**Kick-off memo: hand-wound screw press for fruit, table size**

Home growers with a few vines or apple trees want to press their own juice and wine. Our dealers keep asking for a press that stands on a table. It must take grapes, berries and crushed apples, and live in a wet cellar or garden shed.

What it has to do:

- Take at least 13 litres of fruit in one filling.
- Put at least 0.15 MPa on the fruit when the user pushes with 100 N on each hand.
- Survive a strong user, 200 N on each hand, with nothing bent for good.
- Hold its pressure when the user lets go.
- Keep back solids 2.5 mm thick and over.
- Let fruit in and pressed cake out without dismantling the press. Whatever holds fruit or juice lifts out for washing without tools. The part that bears on the fruit may need ordinary spanners.

What it has to fit:

- A standing area of 480 x 400 mm, the handle's swing aside.
- No more than 1.1 m above the table at its highest setting.
- A jug 120 mm tall, standing on the table under the outlet.
- Hose of 25 mm bore, pushed on the outlet.
- M8 bolts through the customer's table.
- 16 kg at most, since it is carried out each autumn.

Surfaces that touch food must comply with Regulation (EC) 1935/2004.

We plan 3,000 a year. Works cost should stay under 110 euros, so expensive material goes only where it earns its place.

We are a small metalworking shop. We have no foundry, and any dedicated tool must pay for itself within two years' output.

The designer's answer:

**What two hands can do**

I start with the force, because everything else carries it. Hands 400 mm apart, pushing 100 N each, give 40 N·m. A Tr28 x 5 thread has a mean diameter of 25.5 mm and a lead angle of atan(5 / 80.1) = 3.6°. With friction of 0.15 its torque arm is 2.8 mm, and a thrust bearing about 21 mm across adds 1.0 mm. So 40 N·m gives about 10.4 kN, and I rate the press at 10 kN. With better grease, friction of 0.12, it is 12.4 kN. The strong user doubles that, so 25 kN is the load at which nothing may bend.

A two-start thread with 10 mm lead would halve the winding, but its lead angle is 7.1°. That equals the friction angle at 0.12, so only the thrust bearing's friction would keep it from creeping back. The single start holds by itself. The price is 60 turns from the top of the basket to an empty floor.

**The basket sets the height**

Every millimetre of basket depth costs two in height, one in the frame and one in the screw. I choose a bore of 252 mm and 299 mm of useful depth: 14.9 litres, and 0.2 MPa under 10 kN. A 200 mm bore needs 414 mm of depth for just 13 litres and takes the press to about 1.32 m, over the limit. A 300 mm bore is lower, but 10.4 kN on it gives 0.147 MPa, just short.

Frame and screw are each 50 mm longer than lifting the basket out asks for. That widens the gap under the raised plate from 28 to 78 mm, to fill the basket in place. The press grows by 100 mm for it, to 1,092.

**A frame that keeps the force to itself**

An open C-frame gives the best access, but its column must stand clear of the tray, at least 175 mm from the screw: 1,750 N·m at 10 kN. A portal's top member sees about 920 N·m, and its uprights mainly tension. I take the portal. The force closes inside it, and the table bolts carry only the handle's torque.

Cost decides the material. The frame is powder-coated S355, and stainless 304 is kept for the plate and the vessels. Feet, uprights and beams are all tube of 40 x 20 mm outside, sawn square. Beams run in pairs, on edge, in front of and behind the uprights. The 40 mm gap between the top pair takes a round 40 mm nut, so no hole weakens a beam where it bends most.

At 25 kN each top beam, 368 mm clear between the uprights, sees 25,000 x 368 / 8 = 1,150 N·m. With a 4 mm wall that is 340 MPa against 355. A 3 mm wall would see at least 378 MPa, so it fails. The lower beams get by with 3 mm because the tray support is welded along them and bends with them. With 2 mm I estimate 370 MPa at one of their corners, over the yield. A 3 mm wall is 1.3 times as strong in bending: 370 / 1.3 = 285 MPa, for 0.6 kg more. Uprights and feet have 1.5 mm walls, and sleeves in the feet keep the M8 bolts from crushing them.

**The floor under the fruit**

The tray is 2 mm stainless with its middle raised 16 mm. The raised floor centres the basket and keeps pulp away from the basket's lower edge and the drain. Four flat bars, 16 x 5 mm on edge, carry it on the 3 mm support. A plain support would have to be about 7 mm thick to be as strong. That is heavier, and would do nothing to centre the tray. The bars stand 58 mm apart, which leaves 53 mm of tray to span: about 70 MPa at 10 kN and 175 at 25 kN. Their mitred ends guide the tray down to within about 1 mm.

The basket is 0.8 mm sheet with 700 upright slots, 2 x 12 mm. Hoop stress is 0.2 x 126 / 0.8 = 32 MPa in plain sheet. The rows are staggered, so an upright line meets a slot only in every second row. That leaves 26 mm of sheet in each 38, so the average there is 46 MPa, or 115 at 25 kN. A loose 0.5 mm jacket, 10 mm outside the basket, turns the spray down into the gutter. A 19 mm drain leads to a spout 25 mm outside, for the hose.

**Where the turning stops**

The screw turns and the plate must not. A bronze pad in the screw's tip presses on the floor of a stainless cup welded to the plate, at 30 MPa. Two M6 dog-point screws reach into a groove in the screw and lift the plate on the way up. They should carry only its 28 N. If the user winds on hard against the nut, about 8 kN arises, which would put some 320 MPa of shear on those two 4 mm points. So a steel collar, pinned to the screw, meets the nut first.

The plate is 5 mm thick. Alone, its average bending stress across the diameter would be about 235 MPa at 10 kN, over the 210 MPa of 304. A second disc, 130 x 8 mm, welded underneath brings that to about 60. A silicone rim leaves 2 mm a side in the basket.

The handle is a 16 mm tube that slides in the screw's head, kept there by soft grips.

**Making 3,000 a year**

Tube and flat bar are sawn and MIG welded in a jig. The support and plate discs are laser cut. Screw, nut, cup, collar and pad are turned. The basket is slotted on a turret press with stock punches, then rolled and seam welded. The jacket is rolled, welded and beaded. Only the tray, grips and rim need dies or moulds of their own, spread over 6,000 presses. The tray's sloping wall suits drawing. I buy the tube plugs, the dowel pin, the dog-point screws and their lock nuts.

**Order of assembly**

Feet, sleeves and uprights come first, then lower beams, support and bars. The nut goes between the top beams on a mandrel that holds it square over the bars' centre. The frame is coated with the thread masked, and plugged. The tray goes in with spout, basket and jacket. The plate, with the collar lying in its cup, is held under the nut, and the screw with its pad is wound down through nut and collar. The plate is let down while the pin is driven, then raised. Dog screws, handle and grips finish the job.

**What holds and what doesn't**

- Filling: met, 14.9 litres.
- Pressure: met by calculation, 0.2 MPa at friction 0.15.
- 200 N on each hand: missed in the plate, and the rest still to be tested. The top beams reach 340 MPa at 25 kN. I estimate 285 at one corner of the lower beams, both under the yield of 355, and 205 in the plate's middle against 210. But at the second disc's edge the 5 mm plate sees about 265, so that disc must grow to 150 mm, which brings it to about 170 for 0.3 kg more. The top beams yield at 25 x 355 / 340 = 26.1 kN, so the friction of greased thread and pad must be measured. If that margin goes, the beams need taller tube.
- Holding pressure: met, 3.6° against a friction angle of at least 7°.
- Solids of 2.5 mm: met, 2 mm slots. Fine mash will need a cloth bag.
- Access: met for the cake, not yet shown for filling, which needs the trial below. The raised plate clears the basket by 78 mm, and the tray's rim asks for 24. Tray, basket and jacket lift out without tools; the plate needs spanners.
- Standing area: met, 429 x 350 mm.
- Height: met, 1,092 mm with the screw fully up.
- Jug: met, the spout's lowest edge is 135 mm above the table.
- Hose and M8 bolts: met, a 25 mm spout and 9 mm holes.
- Mass: missed, about 19 kg. The thick top beams, the second plate disc and the bars cost most of the excess, 3 kg; I must ask the buyer whether tray, basket and jacket, 4.5 kg of the whole, may be carried separately. If not, frame and plate must lose those 3 kg and the larger disc's 0.3.
- Food contact: missed in the cup, and the rest still to be tested. Juice that rises over the plate can reach the zinc and bronze in the cup, which has only a weep hole to drain it. Acid juice dissolves zinc, so screw and collar must be of a harder stainless than the cup's 304, which seizes on its own kind, and the pad of a food-safe material no slicker than the bronze, or the strong user passes 25 kN. All three must be tried greased in cup and nut at that load, 75 MPa on the pad; that costs more.
- Wet cellar: not shown. The nut's thread and lower face stay uncoated, and a trial in the damp must tell whether grease is enough or the nut needs plating.
- Works cost and tool payback: not costed. Both must be worked out, against 110 euros and 6,000 presses.

A hazard and a trade-off remain. The basket has no bottom, so a full charge slides in together with its tray, and the user lifts nearly 20 kg by 16 mm. A slip can crush fingers, so the instructions will tell the user to fill the basket in place. Filling it with a scoop through the 78 mm above it must be tried, and if that is too tight, a basket of just 13 litres adds 38. And the stop pin must be knocked out before the screw can leave the nut.

The model that follows doesn't have the larger disc or the new materials in the cup yet. They, the filling and damp trials, the strength at 25 kN and the costing hold up its release, and so does the weight, which waits for the buyer's answer.

design.py (build123d, millimetres) builds the pieces and their assembly, and ends with product, the parts list, where each made piece names the folder of its shop programs. Its other words: bodies: what moves as one, the first standing still; joins: how the copies of a body hold; joints: a tree, each at 0 in the pose drawn; stops: copies that meet at the end of a range; order: each copy with the way it comes from, and how far; show: about six seconds of the product at work; stands: false if it is held, hung or bolted down; yearly: how many are made in a year; spec: the ratings, loads, sizes and flows of such a product; lead: screwed in along its way; aside: pushed off its place meanwhile.

FILE: design.py
"""Screw fruit press, 15 litres: welded tube frame, Tr28 x 5 screw, stainless basket, jacket and tray."""
from math import cos, radians, sin, sqrt, tan

from build123d import *


EDGE = 0.5  # broken edges
SIDES = (-1, 1)

# Frame
TUBE_W, TUBE_H = 40, 20
TUBE_WALL, LOWER_WALL, TOP_WALL = 1.5, 3, 4
TUBE_R = {TUBE_WALL: 3, LOWER_WALL: 4, TOP_WALL: 4.5}  # corner radius for each wall
BEAM_L, FOOT_L = 421, 262
POST_X = 194
FRAME_TOP, BED_TOP = 655, 170  # upper faces of the top and lower beams
TOP_Z, LOWER_Z = FRAME_TOP - TUBE_W / 2, BED_TOP - TUBE_W / 2
POST_L = FRAME_TOP - TUBE_H
BEAM_Y = (TUBE_W + TUBE_H) / 2
BOLT_D, BOLT_Y = 9, 102  # clearance for M8 table bolts
SLEEVE_D, SLEEVE_L = 12, TUBE_H - TUBE_WALL  # keeps a bolt from crushing the foot

# Tube plugs: ribbed inserts for 40 x 20 tube
CAP_T, CAP_CHAMFER = 4, 1
PLUG_L, PLUG_WALL, FINS, FIN_H, FIN_T = 12, 1.5, 3, 1.5, 1

# Tray support
SUPPORT_L, SUPPORT_W, SUPPORT_T, SUPPORT_CORNER, SUPPORT_R = 290, 256, 3, 48, 3
WINDOW_D, WINDOW_Y = 40, 85  # wash water drains between the ribs
NOTCH_R = 18  # clears the spout and its weld, either way round

# Tray and spout
TRAY_D, TRAY_H, TRAY_T = 350, 26, 2
TRAY_FLAT_R, TRAY_SLOPE, TRAY_FILLET, TRAY_RIM_R = 149, 60, 6, 4  # radii inside the bends
TRAY_DROOP, TRAY_TRIM = 45, 8  # the rim turns down, and runs on past its trim line
TRAY_Z = BED_TOP + SUPPORT_T
GUTTER_Z = TRAY_Z + TRAY_T
DRAIN_D, DRAIN_Y = 19, -138  # in the gutter outside the basket, open to both sides of the jacket's edge
SPOUT_D, SPOUT_WALL, SPOUT_L, SPOUT_TILT = 25, 1.5, 36, 15  # takes 25 mm hose

# The tray's raised floor centres the basket, and keeps the pulp from the basket's edge and from the drain.
FLOOR_H, FLOOR_FOOT_R, FLOOR_SLOPE = 16, 125.5, 85
FLOOR_ROOT, FLOOR_EDGE = 2, 4  # radii inside its bends
FLOOR_Z = GUTTER_Z + FLOOR_H

# Ribs of flat bar carry that floor out to front and back. Their sloping ends centre the tray as it is lowered.
RIB_T, RIB_PITCH, RIB_MITRE = 5, 58, 30
RIB_CIRCLE_R = 122  # their outer corners lie on it
LONG_RIB_X, SHORT_RIB_X = RIB_PITCH / 2, 3 * RIB_PITCH / 2

# Basket
BASKET_BORE, BASKET_H, BASKET_T = 252, 315, 0.8
SLOT_L, SLOT_W, PERF_COLUMNS, PERF_ROWS = 12, 2, 50, 14  # staggered upright slots that hold back pips and seeds
PERF_STEP, PERF_RISE, PERF_FIRST = 7, 19, 10  # degrees round, rise a row, lowest row

# Jacket
JACKET_BORE, JACKET_H, JACKET_T = 274, 315, 0.5
BEAD_W, BEAD_H, BEAD_HEIGHTS = 16, 2.5, (38, 286)
HEM_R, HEM_L = 0.75, 2.5  # safe top edge
ARCH_W, ARCH_H, ARCH_R = 30, 4, 3  # let the juice under the lower edge wherever the jacket stands

# Thread Tr28 x 5 to DIN 103, right hand
THREAD_D, PITCH, FLANK = 28, 5, 30
ROOT_D, NUT_BORE, NUT_MAJOR = 22.5, 23, 28.5
GROOVE_FLAT = 1.8  # at the root of both threads; leaves 0.2 of backlash

# Nut
NUT_D, NUT_L, NUT_TOP, NUT_MOUTH = TUBE_W, 39, 657, THREAD_D
NUT_Z = NUT_TOP - NUT_L

# Pressing plate and swivel
PLATE_D, PLATE_T, PLATE_Z = 243, 5, 559
PLATE_TOP = PLATE_Z + PLATE_T
STIFFENER_D, STIFFENER_T = 130, 8  # a second disc under the middle
RIM_D, RIM_BORE, RIM_LIP, RIM_R = 246, 233, 2.5, 1.5  # as moulded
RIM_LOWER_LIP, RIM_LEAD = 4.5, 4  # its chamfer leads the plate into the basket
RIM_STRETCH = 2  # it grows by this on the plate
SOCKET_D, SOCKET_L = 35, 33
SOCKET_BORE, SOCKET_FLOOR = 22, 5  # a blind cup
RECESS_D, RECESS_L = 32, 9  # the stop collar turns in it
WEEP_D, WEEP_H = 3, 7  # drains the cup at the back
PAD_D, PAD_T = 21.5, 3  # turns with the screw, on the cup's floor
PEG_D, PEG_L, PEG_TIGHT = 8, 7, 0.04  # the pad's peg, pressed into the screw's tip

# Retaining screws: DIN 561 M6 x 20. Their plain dog points run free in the screw's groove.
KEEPER_D, KEEPER_L, KEEPER_PITCH = 6, 20, 1
KEEPER_AF, KEEPER_HEAD_H = 8, 5
DOG_D, DOG_L, DOG_PLAY = 4, 3, 0.5  # backed off half a turn from the groove's floor
KEEPER_H = 17  # above the plate
LOCK_AF, LOCK_T = 10, 3  # ISO 4035 M6 lock nuts
SPOT_D, SPOT_X = 12, 16.5  # spot faces for the lock nuts

# Screw, from its tip
SCREW_L, HEAD_D, HEAD_L, SCREW_CHAMFER = 502, 30, 43, 1.5
TIP_D, TIP_L = 21.8, 29
NECK_D, NECK_W = 16, 8  # groove for the dog points, which stay clear even when the pad has worn away
NECK_Z = KEEPER_H - SOCKET_FLOOR - PAD_T - DOG_D / 2 - DOG_PLAY  # its lower flank, which lifts the plate
PEG_HOLE_L, DRILL_POINT = 9.5, 140  # reamed for the peg
CENTRE_D, CENTRE_ANGLE = 10, 60  # the hole's mouth takes the lathe's centre
RELIEF_D, RELIEF_W = 22, 7.5  # thread relief under the head
SHOULDER_Z = SCREW_L - HEAD_L
CROSS_D, CROSS_Z = 16.5, 486
SCREW_Z = PLATE_TOP + SOCKET_FLOOR + PAD_T
KEEPER_X = NECK_D / 2 + DOG_PLAY + KEEPER_L

# Upper stop: a collar pinned to the screw meets the nut, so the retaining screws carry only the plate's weight.
STOP_D, STOP_L, STOP_BORE, STOP_EDGE = 31.8, 11, 22, 0.2  # it stands 3 out of the socket
STOP_GAP = 1  # over the floor of the recess, so that the pad does the pressing
STOP_Z = SOCKET_L - RECESS_L + STOP_GAP + STOP_L / 2 - SOCKET_FLOOR - PAD_T  # its middle, from the screw's tip
PIN_D, PIN_L, PIN_TIGHT = 6, 30, 0.01  # ISO 8734 6 m6 x 30, driven into the screw's H7 hole and shut in by the socket
PIN_HOLE_D = 6.1  # in the collar

# Handle
BAR_D, BAR_L, HANDLE_TURN = 16, 505, 14
BAR_WALL = 2.5
GRIP_D, GRIP_L, GRIP_END, GRIP_BORE = 26, 112, 5, 15.2  # the bore is stretched onto the bar
CATCH_D, CATCH_W, CATCH_FROM_END = 14.6, 5, 7  # groove in each end of the bar
RING_W, RING_H = 4, 0.8  # ring in the grip's bore
COLLAR_D, COLLAR_W, COLLAR_R, GRIP_CROWN = 30, 5, 1.5, 2
GRIP_DEPTH = GRIP_L - GRIP_END
GRIP_X = BAR_L / 2 - GRIP_DEPTH

# Travel from the drawn position
DOWN = PLATE_Z - STIFFENER_T - FLOOR_Z
UP = NUT_Z - SCREW_Z - STOP_Z - STOP_L / 2  # basket and jacket can then be lifted over the tray's rim
BAR_SLIDE = GRIP_X - HEAD_D / 2

ON_FLOOR = (Align.CENTER, Align.CENTER, Align.MIN)


def tube(length, wall):
    with BuildPart() as part:
        with BuildSketch():
            RectangleRounded(TUBE_W, TUBE_H, TUBE_R[wall])
            RectangleRounded(TUBE_W - 2 * wall, TUBE_H - 2 * wall, TUBE_R[wall] - wall, mode=Mode.SUBTRACT)
        extrude(amount=length / 2, both=True)
    return part.part


def make_top_beam():
    return tube(BEAM_L, TOP_WALL)


def make_lower_beam():
    return tube(BEAM_L, LOWER_WALL)


def make_upright():
    return tube(POST_L, TUBE_WALL)


def make_foot():
    """Its sole faces -y."""
    with BuildPart() as part:
        add(tube(FOOT_L, TUBE_WALL))
        for d, toward in ((BOLT_D, -1), (SLEEVE_D, 1)):
            with BuildSketch(Plane.XZ):
                with Locations((0, -BOLT_Y), (0, BOLT_Y)):
                    Circle(d / 2)
            extrude(amount=toward * TUBE_H, mode=Mode.SUBTRACT)
    return part.part


def make_foot_sleeve():
    with BuildPart() as part:
        Cylinder(SLEEVE_D / 2, SLEEVE_L, align=ON_FLOOR)
        Hole(BOLT_D / 2)
    return part.part


def plug(wall):
    """The cap stands on z = 0. The fins are drawn as fitted, bent back to the tube's bore"""
    w, h = TUBE_W - 2 * wall, TUBE_H - 2 * wall
    with BuildPart() as part:
        with BuildSketch():
            RectangleRounded(TUBE_W, TUBE_H, TUBE_R[wall])
        extrude(amount=CAP_T)
        chamfer(part.edges().group_by(Axis.Z)[-1], CAP_CHAMFER)
        with BuildSketch():
            Rectangle(w - 2 * FIN_H, h - 2 * FIN_H)
        extrude(amount=-PLUG_L)
        with BuildSketch(*[Plane.XY.offset(-PLUG_L * (k + 1) / FINS) for k in range(FINS)]):
            RectangleRounded(w, h, TUBE_R[wall] - wall)
        extrude(amount=FIN_T)
        with BuildSketch():
            Rectangle(w - 2 * (FIN_H + PLUG_WALL), h - 2 * (FIN_H + PLUG_WALL))
        extrude(amount=-PLUG_L, mode=Mode.SUBTRACT)
    return part.part


def make_top_beam_plug():
    return plug(TOP_WALL)


def make_lower_beam_plug():
    return plug(LOWER_WALL)


def make_tube_plug():
    return plug(TUBE_WALL)


def make_tray_support():
    with BuildPart() as part:
        with BuildSketch() as plan:
            Rectangle(SUPPORT_L, SUPPORT_W)
            chamfer(plan.vertices(), SUPPORT_CORNER)
            with Locations((0, DRAIN_Y), (0, -DRAIN_Y)):
                Circle(NOTCH_R, mode=Mode.SUBTRACT)
            fillet(plan.vertices(), SUPPORT_R)
            with GridLocations(RIB_PITCH, 2 * WINDOW_Y, 3, 2):
                Circle(WINDOW_D / 2, mode=Mode.SUBTRACT)
        extrude(amount=SUPPORT_T)
    return part.part


def rib_length(x):
    """Along the lower edge of the rib that stands at x."""
    return round(2 * sqrt(RIB_CIRCLE_R ** 2 - (x + RIB_T / 2) ** 2))


def rib(x):
    with BuildPart() as part:
        with BuildSketch(Plane.YZ):
            Trapezoid(rib_length(x), FLOOR_H, 90 - RIB_MITRE, align=(Align.CENTER, Align.MIN))
        extrude(amount=RIB_T / 2, both=True)
    return part.part


def make_long_rib():
    return rib(LONG_RIB_X)


def make_short_rib():
    return rib(SHORT_RIB_X)


def tray_skin(depth):
    """The tray's half section at a depth under its wet face: raised floor, gutter, sloping wall, rim turned down."""
    out = Vector(sin(radians(FLOOR_SLOPE)), cos(radians(FLOOR_SLOPE)))
    root, root_r = Vector(FLOOR_FOOT_R, TRAY_T + FLOOR_ROOT), FLOOR_ROOT + depth
    edge_r = FLOOR_EDGE + TRAY_T - depth
    step = FLOOR_H - FLOOR_EDGE - root.Y
    edge = root + (-(step * out.Y + FLOOR_ROOT + TRAY_T + FLOOR_EDGE) / out.X, step)
    up = Vector(-sin(radians(TRAY_SLOPE)), cos(radians(TRAY_SLOPE)))
    foot, foot_r = Vector(TRAY_FLAT_R, TRAY_T + TRAY_FILLET), TRAY_FILLET + depth
    rim_r = TRAY_RIM_R + TRAY_T - depth
    rise = TRAY_H - TRAY_T - TRAY_RIM_R - foot.Y
    rim = foot + ((rise * up.Y + TRAY_FILLET + TRAY_T + TRAY_RIM_R) / -up.X, rise)
    with BuildLine() as line:
        Line((0, edge.Y + edge_r), edge + (0, edge_r))
        CenterArc(edge, edge_r, 90, -FLOOR_SLOPE)
        Line(edge + out * edge_r, root - out * root_r)
        CenterArc(root, root_r, -90 - FLOOR_SLOPE, FLOOR_SLOPE)
        Line(root - (0, root_r), foot - (0, foot_r))
        CenterArc(foot, foot_r, -90, TRAY_SLOPE)
        Line(foot - up * foot_r, rim + up * rim_r)
        crown = CenterArc(rim, rim_r, 90 + TRAY_SLOPE, -TRAY_SLOPE - TRAY_DROOP)
        PolarLine(crown @ 1, TRAY_TRIM, -TRAY_DROOP)
    return line.wire()


def make_tray():
    with BuildPart() as part:
        with BuildSketch(Plane.XZ):
            with BuildLine():
                wet, dry = tray_skin(0), tray_skin(TRAY_T)
                add([wet, dry])
                Line(wet @ 0, dry @ 0)
                Line(wet @ 1, dry @ 1)
            make_face()
            Rectangle(TRAY_D, TRAY_D, mode=Mode.INTERSECT)
        revolve()
        with Locations((0, DRAIN_Y, TRAY_T)):
            Hole(DRAIN_D / 2, 2 * TRAY_T)
    return part.part


def make_spout():
    with BuildPart() as part:
        with BuildSketch(Plane.XY.offset(-SPOUT_L)):
            Circle(SPOUT_D / 2)
            Circle(SPOUT_D / 2 - SPOUT_WALL, mode=Mode.SUBTRACT)
        extrude(amount=SPOUT_L + SPOUT_D)
        split(bisect_by=Plane.XY.rotated((SPOUT_TILT, 0, 0)), keep=Keep.BOTTOM)
    return part.part


def perforations():
    """Angle from the seam and height of each basket slot: staggered rows, a plain margin at the seam."""
    margin = (360 - PERF_STEP * (PERF_COLUMNS - 1 / 2)) / 2
    return [(margin + PERF_STEP * (k + row % 2 / 2), PERF_FIRST + (PERF_ROWS - 1 - row) * PERF_RISE) for row in range(PERF_ROWS) for k in range(PERF_COLUMNS)]


def make_basket():
    """Its welded seam lies on +x."""
    with BuildPart() as punch:
        with BuildSketch(Plane.YZ.offset(BASKET_BORE / 2)):
            SlotOverall(SLOT_L, SLOT_W, rotation=90)
        extrude(amount=2 * BASKET_T, both=True)
    with BuildPart() as part:
        Cylinder(BASKET_BORE / 2 + BASKET_T, BASKET_H, align=ON_FLOOR)
        Cylinder(BASKET_BORE / 2, BASKET_H, align=ON_FLOOR, mode=Mode.SUBTRACT)
        with Locations([Pos(0, 0, z) * Rot(0, 0, angle) for angle, z in perforations()]):
            add(punch.part, mode=Mode.SUBTRACT)
    return part.part


def make_jacket():
    """Two stiffening beads, a hemmed top edge and two arches; its welded seam lies on +x."""
    r, hem_z = (JACKET_BORE + JACKET_T) / 2, JACKET_H - HEM_R - JACKET_T / 2
    with BuildPart() as part:
        with BuildSketch(Plane.XZ):
            with BuildLine() as wall:
                start = 0
                for z in BEAD_HEIGHTS:
                    Line((r, start), (r, z - BEAD_W / 2))
                    root = TangentArc((r, z - BEAD_W / 2), (r + BEAD_H / 2, z - BEAD_W / 4), tangent=(0, 1))
                    crest = TangentArc(root @ 1, (r + BEAD_H / 2, z + BEAD_W / 4), tangent=root % 1)
                    start = z + BEAD_W / 2
                    TangentArc(crest @ 1, (r, start), tangent=crest % 1)
                Line((r, start), (r, hem_z))
                hem = CenterArc((r + HEM_R, hem_z), HEM_R, 180, -180)
                Line(hem @ 1, hem @ 1 - (0, HEM_L))
            trace(wall.edges(), JACKET_T)
        revolve()
        with BuildSketch(Plane.YZ):
            RectangleRounded(ARCH_W, 2 * ARCH_H, ARCH_R)
        extrude(amount=JACKET_BORE, both=True, mode=Mode.SUBTRACT)
    return part.part


def thread_groove(root_r, open_r):
    """One turn of a trapezoidal groove that starts on +x at z = 0."""
    flat = GROOVE_FLAT / 2
    mouth = flat + abs(open_r - root_r) * tan(radians(FLANK / 2))
    with BuildPart() as part:
        with BuildLine() as path:
            Helix(PITCH, PITCH, root_r)
        with BuildSketch(Plane.XZ):
            Polygon((root_r, -flat), (open_r, -mouth), (open_r, mouth), (root_r, flat), align=None)
        sweep(path=path.wire(), is_frenet=True)
    return part.part


def make_screw():
    crest, relief, c = THREAD_D / 2, RELIEF_D / 2, SCREW_CHAMFER
    relief_z, tip, peg = SHOULDER_Z - RELIEF_W, TIP_D / 2, PEG_D / 2
    with BuildPart() as part:
        with BuildSketch(Plane.XZ):
            Polygon((0, PEG_HOLE_L + peg / tan(radians(DRILL_POINT / 2))), (peg, PEG_HOLE_L),
                    (peg, (CENTRE_D / 2 - peg) / tan(radians(CENTRE_ANGLE / 2))), (CENTRE_D / 2, 0),
                    (tip - EDGE, 0), (tip, EDGE), (tip, TIP_L), (crest, TIP_L + crest - tip), (crest, relief_z), (relief, relief_z), (relief, SHOULDER_Z),
                    (HEAD_D / 2, SHOULDER_Z), (HEAD_D / 2, SCREW_L - c), (HEAD_D / 2 - c, SCREW_L), (0, SCREW_L), align=None)
            with Locations((NECK_D / 2, NECK_Z)):
                Rectangle(TIP_D, NECK_W, align=Align.MIN, mode=Mode.SUBTRACT)
        revolve()
        groove = thread_groove(ROOT_D / 2, crest + EDGE)
        with Locations([(0, 0, z) for z in range(TIP_L - PITCH, SHOULDER_Z - PITCH, PITCH)]):
            add(groove, mode=Mode.SUBTRACT)
        with BuildSketch(Plane.YZ):
            with Locations((0, CROSS_Z)):
                Circle(CROSS_D / 2)
            with Locations((0, STOP_Z)):
                Circle(PIN_D / 2)
        extrude(amount=HEAD_D, both=True, mode=Mode.SUBTRACT)
    return part.part


def make_stop_collar():
    with BuildPart() as part:
        Cylinder(STOP_D / 2, STOP_L)
        chamfer(part.edges().filter_by(GeomType.CIRCLE), STOP_EDGE)
        Hole(STOP_BORE / 2)
        with Locations(Plane.YZ):
            Hole(PIN_HOLE_D / 2)
    return part.part


def make_stop_pin():
    with BuildPart() as part:
        Cylinder((PIN_D + PIN_TIGHT) / 2, PIN_L)
        chamfer(part.edges().filter_by(GeomType.CIRCLE), EDGE)
    return part.part


def make_nut():
    bore, mouth = NUT_BORE / 2, NUT_MOUTH / 2
    with BuildPart() as part:
        with BuildSketch(Plane.XZ) as section:
            Polygon((mouth, 0), (NUT_D / 2, 0), (NUT_D / 2, NUT_L), (mouth, NUT_L), (bore, NUT_L - mouth + bore), (bore, mouth - bore), align=None)
            chamfer(section.vertices().group_by(Axis.X)[-1], EDGE)
        revolve()
        groove = thread_groove(NUT_MAJOR / 2, bore - EDGE)
        with Locations([(0, 0, z) for z in range(-PITCH, NUT_L + PITCH, PITCH)]):
            add(groove, mode=Mode.SUBTRACT)
    return part.part


def make_handle_bar():
    with BuildPart() as part:
        Cylinder(BAR_D / 2, BAR_L)
        chamfer(part.edges().filter_by(GeomType.CIRCLE), EDGE)
        Hole(BAR_D / 2 - BAR_WALL)
        with BuildSketch(Plane.XZ):
            with Locations([(CATCH_D / 2, s * (BAR_L / 2 - CATCH_FROM_END)) for s in SIDES]):
                Rectangle(BAR_WALL, CATCH_W, align=(Align.MIN, Align.CENTER))
        revolve(mode=Mode.SUBTRACT)
    return part.part


def make_grip():
    """Open at z = 0; a ring in its bore catches in the bar's groove."""
    top = GRIP_L - GRIP_CROWN
    with BuildPart() as part:
        with BuildSketch(Plane.XZ) as section:
            with BuildLine():
                outline = Polyline((0, GRIP_L), (0, GRIP_DEPTH), (GRIP_BORE / 2, GRIP_DEPTH), (GRIP_BORE / 2, 0), (COLLAR_D / 2, 0),
                                   (COLLAR_D / 2, COLLAR_W), (GRIP_D / 2, COLLAR_W + COLLAR_R), (GRIP_D / 2, top - COLLAR_W - COLLAR_R),
                                   (COLLAR_D / 2, top - COLLAR_W), (COLLAR_D / 2, top))
                TangentArc(outline @ 0, outline @ 1, tangent=(1, 0))
            make_face()
            fillet(section.vertices().group_by(Axis.X)[-1], COLLAR_R)
            with Locations((GRIP_BORE / 2 - RING_H / 2, GRIP_DEPTH - CATCH_FROM_END)):
                Trapezoid(RING_W, RING_H, 45, rotation=90)
        revolve()
    return part.part


def make_pressing_plate():
    with BuildPart() as part:
        Cylinder(PLATE_D / 2, PLATE_T, align=ON_FLOOR)
    return part.part


def make_plate_stiffener():
    with BuildPart() as part:
        Cylinder(STIFFENER_D / 2, STIFFENER_T, align=ON_FLOOR)
    return part.part


def make_plate_rim():
    with BuildPart() as part:
        with BuildSketch(Plane.XZ) as section:
            with Locations((RIM_BORE / 2, -PLATE_T / 2 - RIM_LOWER_LIP)):
                Rectangle((RIM_D - RIM_BORE) / 2, RIM_LOWER_LIP + PLATE_T + RIM_LIP, align=Align.MIN)
            chamfer(section.vertices().group_by(Axis.X)[-1].sort_by(Axis.Y)[0], RIM_LEAD)
            fillet(section.vertices().group_by(Axis.X)[-1].sort_by(Axis.Y)[-1], RIM_R)
            Rectangle(PLATE_D - RIM_STRETCH, PLATE_T, mode=Mode.SUBTRACT)
        revolve()
    return part.part


def make_socket():
    with BuildPart() as part:
        Cylinder(SOCKET_D / 2, SOCKET_L, align=ON_FLOOR)
        with Locations((0, 0, SOCKET_L)):
            CounterBoreHole(SOCKET_BORE / 2, RECESS_D / 2, RECESS_L, SOCKET_L - SOCKET_FLOOR)
        levels = part.edges().filter_by(GeomType.CIRCLE).group_by(Axis.Z)
        chamfer([*levels[-1], levels[-2].sort_by(SortBy.RADIUS)[0]], EDGE)
        with Locations([Location((s * SPOT_X, 0, KEEPER_H), (0, s * 90, 0)) for s in SIDES]):
            Cylinder(SPOT_D / 2, LOCK_T, align=ON_FLOOR, mode=Mode.SUBTRACT)
            Hole(KEEPER_D / 2, SPOT_X)  # M6
        with BuildSketch(Plane.XZ):
            with Locations((0, WEEP_H)):
                Circle(WEEP_D / 2)
        extrude(amount=-SOCKET_D, mode=Mode.SUBTRACT)
    return part.part


def make_thrust_pad():
    """Its back seats on z = 0."""
    with BuildPart() as part:
        with Locations((0, 0, -PAD_T)):
            Cylinder(PAD_D / 2, PAD_T, align=ON_FLOOR)
        Cylinder((PEG_D + PEG_TIGHT) / 2, PEG_L, align=ON_FLOOR)
        levels = part.edges().filter_by(GeomType.CIRCLE).group_by(Axis.Z)
        chamfer(levels[0] + levels[-1], EDGE)
    return part.part

def hexagon(across, height):
    """A screw's head or a nut on z = 0, its corners turned off."""
    with BuildPart() as part:
        Cylinder(across / sqrt(3) + EDGE, height, align=ON_FLOOR)
        chamfer(part.edges().filter_by(GeomType.CIRCLE), 2 * EDGE)
        with BuildSketch():
            RegularPolygon(across / 2, 6, major_radius=False)
        extrude(amount=height, mode=Mode.INTERSECT)
    return part.part


def make_retaining_screw():
    with BuildPart() as part:
        add(hexagon(KEEPER_AF, KEEPER_HEAD_H))
        for d, length in ((KEEPER_D, KEEPER_L - DOG_L), (DOG_D, KEEPER_L)):
            with BuildSketch():
                Circle(d / 2)
            extrude(amount=-length)
    return part.part


def make_lock_nut():
    with BuildPart() as part:
        add(hexagon(LOCK_AF, LOCK_T))
        Hole(KEEPER_D / 2)
    return part.part


SPINDLE = Location((0, 0, SCREW_Z), (0, 0, HANDLE_TURN))
NUT_TURN = HANDLE_TURN + 360 * ((NUT_Z - SCREW_Z - TIP_L) / PITCH + 1 / 2)  # its ridge lies in the screw's groove

if __name__ == "__main__":
    foot, sleeve, upright, lower_beam, top_beam = make_foot(), make_foot_sleeve(), make_upright(), make_lower_beam(), make_top_beam()
    tube_plug, lower_plug, top_plug = make_tube_plug(), make_lower_beam_plug(), make_top_beam_plug()
    long_rib, short_rib, grip, keeper, lock_nut = make_long_rib(), make_short_rib(), make_grip(), make_retaining_screw(), make_lock_nut()
    assembly = Compound(children=[
        *[Location((s * POST_X, 0, TUBE_H / 2), (90, 0, 0)) * foot for s in SIDES],  # Foot
        *[Location((s * POST_X, e * BOLT_Y, 0)) * sleeve for s in SIDES for e in SIDES],  # Foot sleeve
        *[Location((s * POST_X, 0, TUBE_H + POST_L / 2), (0, 0, 90)) * upright for s in SIDES],  # Upright
        *[Location((0, e * BEAM_Y, LOWER_Z), (0, 90, 0)) * lower_beam for e in SIDES],  # Lower beam
        *[Location((0, e * BEAM_Y, TOP_Z), (0, 90, 0)) * top_beam for e in SIDES],  # Top beam
        Location((0, 0, BED_TOP)) * make_tray_support(),  # Tray support-1
        *[Location((s * LONG_RIB_X, 0, TRAY_Z)) * long_rib for s in SIDES],  # Long rib
        *[Location((s * SHORT_RIB_X, 0, TRAY_Z)) * short_rib for s in SIDES],  # Short rib
        Location((0, 0, NUT_Z), (0, 0, NUT_TURN)) * make_nut(),  # Nut-1
        *[Location((s * BEAM_L / 2, e * BEAM_Y, TOP_Z), (0, s * 90, 0)) * top_plug for e in SIDES for s in SIDES],  # Top beam plug
        *[Location((s * BEAM_L / 2, e * BEAM_Y, LOWER_Z), (0, s * 90, 0)) * lower_plug for e in SIDES for s in SIDES],  # Lower beam plug
        *[Location((s * POST_X, e * FOOT_L / 2, TUBE_H / 2), (-e * 90, 0, 0)) * tube_plug for s in SIDES for e in SIDES],  # Tube plug
        *[Location((s * POST_X, 0, FRAME_TOP), (0, 0, 90)) * tube_plug for s in SIDES],  # Tube plug
        SPINDLE * make_screw(),  # Screw-1
        SPINDLE * make_thrust_pad(),  # Thrust pad-1
        SPINDLE * Location((0, 0, STOP_Z)) * make_stop_collar(),  # Stop collar-1
        SPINDLE * Location((0, 0, STOP_Z), (0, 90, 0)) * make_stop_pin(),  # Stop pin-1
        SPINDLE * Location((0, 0, CROSS_Z), (0, 90, 0)) * make_handle_bar(),  # Handle bar-1
        *[SPINDLE * Location((s * GRIP_X, 0, CROSS_Z), (0, s * 90, 0)) * grip for s in SIDES],  # Grip
        Location((0, 0, PLATE_Z)) * make_pressing_plate(),  # Pressing plate-1
        Location((0, 0, PLATE_Z - STIFFENER_T)) * make_plate_stiffener(),  # Plate stiffener-1
        Location((0, 0, PLATE_Z + PLATE_T / 2)) * make_plate_rim(),  # Plate rim-1
        Location((0, 0, PLATE_TOP)) * make_socket(),  # Socket-1
        *[Location((s * KEEPER_X, 0, PLATE_TOP + KEEPER_H), (0, s * 90, 0)) * keeper for s in SIDES],  # Retaining screw
        *[Location((s * SPOT_X, 0, PLATE_TOP + KEEPER_H), (0, s * 90, 0)) * lock_nut for s in SIDES],  # Lock nut
        Location((0, 0, TRAY_Z)) * make_tray(),  # Tray-1
        Location((0, DRAIN_Y, TRAY_Z), (-SPOUT_TILT, 0, 0)) * make_spout(),  # Spout-1
        Location((0, 0, GUTTER_Z), (0, 0, 90)) * make_basket(),  # Basket-1
        Location((0, 0, GUTTER_Z), (0, 0, 90)) * make_jacket(),  # Jacket-1
    ])

STEEL, STAINLESS = "structural steel S355", "stainless steel 304"
PAINT, YELLOW_ZINC = "#4c4c4e paint", "#b9a97c zinc steel"
RATED = 10000
SPOUT_MOUTH = [0, DRAIN_Y - (SPOUT_L - SPOUT_D / 2) * sin(radians(SPOUT_TILT)), TRAY_Z - (SPOUT_L - SPOUT_D / 2) * cos(radians(SPOUT_TILT))]
TURN = 360 / PITCH  # degrees for a millimetre
ALONG_BAR = [cos(radians(HANDLE_TURN)), sin(radians(HANDLE_TURN)), 0]
AGAINST_BAR = [-v for v in ALONG_BAR]
RIBS = [f"{kind} rib-{n}" for kind in ("Long", "Short") for n in (1, 2)]
PLATE = ["Pressing plate-1", "Plate stiffener-1", "Plate rim-1", "Socket-1"]

product = {
    "name": "Screw fruit press, 15 litres",
    "yearly": 3000,
    "pieces": {
        "Foot": {"folder": "foot", "material": STEEL, "finish": PAINT},
        "Foot sleeve": {"folder": "foot_sleeve", "material": STEEL, "finish": PAINT},
        "Upright": {"folder": "upright", "material": STEEL, "finish": PAINT},
        "Lower beam": {"folder": "lower_beam", "material": STEEL, "finish": PAINT},
        "Top beam": {"folder": "top_beam", "material": STEEL, "finish": PAINT},
        "Tray support": {"folder": "tray_support", "material": STEEL, "finish": PAINT},
        "Long rib": {"folder": "long_rib", "material": STEEL, "finish": PAINT},
        "Short rib": {"folder": "short_rib", "material": STEEL, "finish": PAINT},
        "Nut": {"folder": "nut", "material": STEEL, "finish": PAINT},
        "Top beam plug": {"bought": "ribbed tube insert 40 x 20 for walls of 3 to 4", "material": "LDPE", "finish": "#2b2b2d plastic"},
        "Lower beam plug": {"bought": "ribbed tube insert 40 x 20 for walls of 2 to 3", "material": "LDPE", "finish": "#2b2b2d plastic"},
        "Tube plug": {"bought": "ribbed tube insert 40 x 20 for walls of 1 to 2", "material": "LDPE", "finish": "#2b2b2d plastic"},
        "Screw": {"folder": "screw", "material": "steel C45", "finish": YELLOW_ZINC},
        "Handle bar": {"folder": "handle_bar", "material": STEEL, "finish": "zinc steel"},
        "Grip": {"folder": "grip", "material": "TPE", "finish": "#1f8fc4 plastic"},
        "Pressing plate": {"folder": "pressing_plate", "material": STAINLESS, "finish": "stainless steel"},
        "Plate stiffener": {"folder": "plate_stiffener", "material": STAINLESS, "finish": "stainless steel"},
        "Plate rim": {"folder": "plate_rim", "material": "silicone", "finish": "#cf5540 rubber"},
        "Socket": {"folder": "socket", "material": STAINLESS, "finish": "#77777a stainless steel"},
        "Thrust pad": {"folder": "thrust_pad", "material": "phosphor bronze", "finish": "bronze"},
        "Stop collar": {"folder": "stop_collar", "material": "steel C45", "finish": YELLOW_ZINC},
        "Stop pin": {"bought": "hardened dowel pin ISO 8734 6 x 30, stainless C1", "material": "stainless steel 420", "finish": "stainless steel"},
        "Retaining screw": {"bought": "hexagon set screw with dog point DIN 561 M6 x 20", "material": STAINLESS, "finish": "stainless steel",
                            "threads": [{"male": True, "d": KEEPER_D, "pitch": KEEPER_PITCH, "from": [0, 0, 0], "to": [0, 0, DOG_L - KEEPER_L]}]},
        "Lock nut": {"bought": "ISO4035 M6", "material": STAINLESS, "finish": "stainless steel"},
        "Tray": {"folder": "tray", "material": STAINLESS, "finish": "polished stainless steel"},
        "Spout": {"folder": "spout", "material": STAINLESS, "finish": "polished stainless steel"},
        "Basket": {"folder": "basket", "material": STAINLESS, "finish": "stainless steel"},
        "Jacket": {"folder": "jacket", "material": STAINLESS, "finish": "polished stainless steel"},  # beaded and hemmed before assembly
    },
    "bodies": {
        "frame": ["Foot-1", "Foot-2"],
        "screw": ["Screw-1", "Thrust pad-1", "Stop collar-1", "Stop pin-1"],
        "handle": ["Handle bar-1", "Grip-1", "Grip-2"],
        "plate": [*PLATE, "Retaining screw-1", "Retaining screw-2", "Lock nut-1", "Lock nut-2"],
    },
    "joins": [
        # The frame is MIG welded; the sleeves' welds are dressed flush with the sole.
        *[[f"Foot sleeve-{n + 1}", f"Foot-{n // 2 + 1}", "weld"] for n in range(4)],
        *[[f"Upright-{n}", f"Foot-{n}", "weld"] for n in (1, 2)],
        *[[f"{beam}-{b}", f"Upright-{n}", "weld"] for beam in ("Lower beam", "Top beam") for b in (1, 2) for n in (1, 2)],
        *[["Tray support-1", f"Lower beam-{b}", "weld"] for b in (1, 2)],
        *[[name, "Tray support-1", "weld"] for name in RIBS],  # stitched on both sides, short of the ends
        *[["Nut-1", f"Top beam-{b}", "weld"] for b in (1, 2)],  # on a threaded mandrel that the jig holds square over the ribs' centre
        # The stainless pieces are TIG welded all round, so that no juice gets into a lap.
        ["Socket-1", "Pressing plate-1", "weld"],
        ["Plate stiffener-1", "Pressing plate-1", "weld"],
        ["Spout-1", "Tray-1", "weld"],
        *[[f"Top beam plug-{n + 1}", f"Top beam-{n // 2 + 1}", "press"] for n in range(4)],
        *[[f"Lower beam plug-{n + 1}", f"Lower beam-{n // 2 + 1}", "press"] for n in range(4)],
        *[[f"Tube plug-{n + 1}", f"Foot-{n // 2 + 1}", "press"] for n in range(4)],
        *[[f"Tube plug-{n + 4}", f"Upright-{n}", "press"] for n in (1, 2)],
        ["Thrust pad-1", "Screw-1", "press"],
        ["Stop pin-1", "Screw-1", "press"],
        *[[f"Grip-{n}", "Handle bar-1", "press"] for n in (1, 2)],  # stretched on until the ring drops into the groove
        ["Plate rim-1", "Pressing plate-1", "press"],  # stretched over the edge, and kept on by its lips
        ["Tray-1", "Tray support-1", "rests"],  # its raised floor bears on the ribs
        ["Basket-1", "Tray-1", "rests"],
        ["Jacket-1", "Tray-1", "rests"],
    ],
    "joints": [
        # The lead angle is 3.6 degrees: the thread holds the pressure by itself.
        {"name": "wind", "type": "screw", "on": "frame", "moves": "screw", "at": [0, 0, NUT_Z + NUT_L / 2], "axis": [0, 0, 1],
         "pitch": PITCH, "range": [-DOWN * TURN, UP * TURN]},
        # Off the pulp the plate drops 0.5 from the pad onto its retaining screws
        {"name": "swivel", "type": "hinge", "on": "screw", "moves": "plate", "at": [0, 0, PLATE_TOP + KEEPER_H], "axis": [0, 0, 1]},
        # The round bar can also roll in its hole
        {"name": "bar", "type": "slide", "on": "screw", "moves": "handle", "at": [0, 0, SCREW_Z + CROSS_Z], "axis": ALONG_BAR, "range": [-BAR_SLIDE, BAR_SLIDE]},
    ],
    "stops": [
        {"joint": "wind", "at": -DOWN * TURN, "between": ["Plate stiffener-1", "Tray-1"]},
        {"joint": "wind", "at": UP * TURN, "between": ["Stop collar-1", "Nut-1"]},
        {"joint": "bar", "at": BAR_SLIDE, "between": ["Grip-1", "Screw-1"]},
        {"joint": "bar", "at": -BAR_SLIDE, "between": ["Grip-2", "Screw-1"]},
    ],
    "order": [
        {"put": ["Foot-1", "Foot-2"]},
        {"put": [f"Foot sleeve-{n}" for n in (1, 2, 3, 4)], "from": [0, 0, -1], "travel": 30},
        {"put": ["Upright-1", "Upright-2"], "from": [0, 0, 1], "travel": 30},
        {"put": ["Lower beam-1"], "from": [0, -1, 0], "travel": 150},
        {"put": ["Lower beam-2"], "from": [0, 1, 0], "travel": 150},
        {"put": ["Tray support-1"], "from": [0, 0, 1], "travel": 500},
        {"put": RIBS, "from": [0, 0, 1], "travel": 500},
        {"put": ["Top beam-2"], "from": [0, 1, 0], "travel": 150},
        {"put": ["Nut-1"], "from": [0, -1, 0], "travel": 170},
        {"put": ["Top beam-1"], "from": [0, -1, 0], "travel": 150},
        # The frame is powder coated here, with the nut's thread and lower face masked.
        {"put": ["Top beam plug-1", "Top beam plug-3", "Lower beam plug-1", "Lower beam plug-3"], "from": [-1, 0, 0], "travel": 30},
        {"put": ["Top beam plug-2", "Top beam plug-4", "Lower beam plug-2", "Lower beam plug-4"], "from": [1, 0, 0], "travel": 30},
        {"put": ["Tube plug-1", "Tube plug-3"], "from": [0, -1, 0], "travel": 30},
        {"put": ["Tube plug-2", "Tube plug-4"], "from": [0, 1, 0], "travel": 30},
        {"put": ["Tube plug-5", "Tube plug-6"], "from": [0, 0, 1], "travel": 30},
        {"group": "vessel", "steps": [
            {"put": ["Tray-1"]},
            {"put": ["Spout-1"], "from": [0, 0, -1], "travel": 30},
            {"put": ["Basket-1"], "from": [0, 0, 1], "travel": 50},
            {"put": ["Jacket-1"], "from": [0, 0, 1], "travel": 330},
        ]},
        {"put": ["@vessel"], "path": [[0, 0, FLOOR_H + 1], [0, -330, 0]]},  # slides in over the ribs and drops round them
        {"group": "plate", "steps": [
            {"put": ["Pressing plate-1"]},
            {"put": ["Plate stiffener-1"], "from": [0, 0, -1], "travel": 30},
            {"put": ["Socket-1"], "from": [0, 0, 1], "travel": 30},
            {"put": ["Plate rim-1"], "from": [0, 0, -1], "travel": 30},
            {"put": ["Stop collar-1"], "from": [0, 0, 1], "travel": 30},
        ]},
        {"put": ["@plate"], "from": [0, -1, 0], "travel": 300},  # held under the nut while the screw is wound into its socket
        {"group": "spindle", "steps": [{"put": ["Screw-1"]}, {"put": ["Thrust pad-1"], "from": [0, 0, -1], "travel": 20}]},
        {"put": ["@spindle"], "from": [0, 0, 1], "travel": 100, "lead": PITCH, "at": [0, 0, NUT_TOP]},  # with food-grade grease on thread, collar and pad
        # The plate is let down off the collar while the pin is driven in.
        {"put": ["Stop pin-1"], "from": ALONG_BAR, "travel": 150, "aside": {name: [0, 0, -STOP_L] for name in PLATE}},
        {"group": "left screw", "steps": [{"put": ["Retaining screw-1"]}, {"put": ["Lock nut-1"], "from": [1, 0, 0], "travel": 20}]},
        {"put": ["@left screw"], "from": [-1, 0, 0], "travel": 20},
        {"group": "right screw", "steps": [{"put": ["Retaining screw-2"]}, {"put": ["Lock nut-2"], "from": [-1, 0, 0], "travel": 20}]},
        {"put": ["@right screw"], "from": [1, 0, 0], "travel": 20},
        {"put": ["Handle bar-1"], "from": ALONG_BAR, "travel": 300},
        {"put": ["Grip-1"], "from": AGAINST_BAR, "travel": GRIP_L},
        {"put": ["Grip-2"], "from": ALONG_BAR, "travel": GRIP_L},
    ],
    "stands": True,  # for a full pressing its feet are bolted to a table, against the handle's torque
    # The pulp keeps the plate from turning while the screw drives it down.
    "show": [
        {"move": {"wind": -200 * TURN, "swivel": 200 * TURN}, "seconds": 4, "steady": True},
        {"move": {"wind": 0, "swivel": 0}, "seconds": 3, "steady": True},
    ],
    "spec": {
        "size": [None, None, SCREW_Z + SCREW_L],
        "grams": 16000,
        "use": "household, wet",
        # The screw joint both turns and travels: travel and newtons are the plate's, along the axis
        "work": [{"drive": "wind", "by": "arm", "out": "wind", "travel": DOWN + UP, "newtons": RATED}],
        "loads": [
            # The pulp spreads these two over the whole plate and floor, and they cancel within the frame
            {"on": "Pressing plate-1", "newtons": RATED, "way": [0, 0, 1], "at": [0, 0, PLATE_Z - STIFFENER_T]},
            {"on": "Tray-1", "newtons": RATED, "way": [0, 0, -1], "at": [0, 0, FLOOR_Z]},
            {"joint": "wind", "newton_metres": 40},
            {"in": "Basket-1", "bar": 2},
        ],
        "flows": [{"of": "fruit juice", "bar": 0, "in": [0, 0, GUTTER_Z + BASKET_H - PERF_RISE], "out": SPOUT_MOUTH, "bore": SLOT_W}],
    },
}
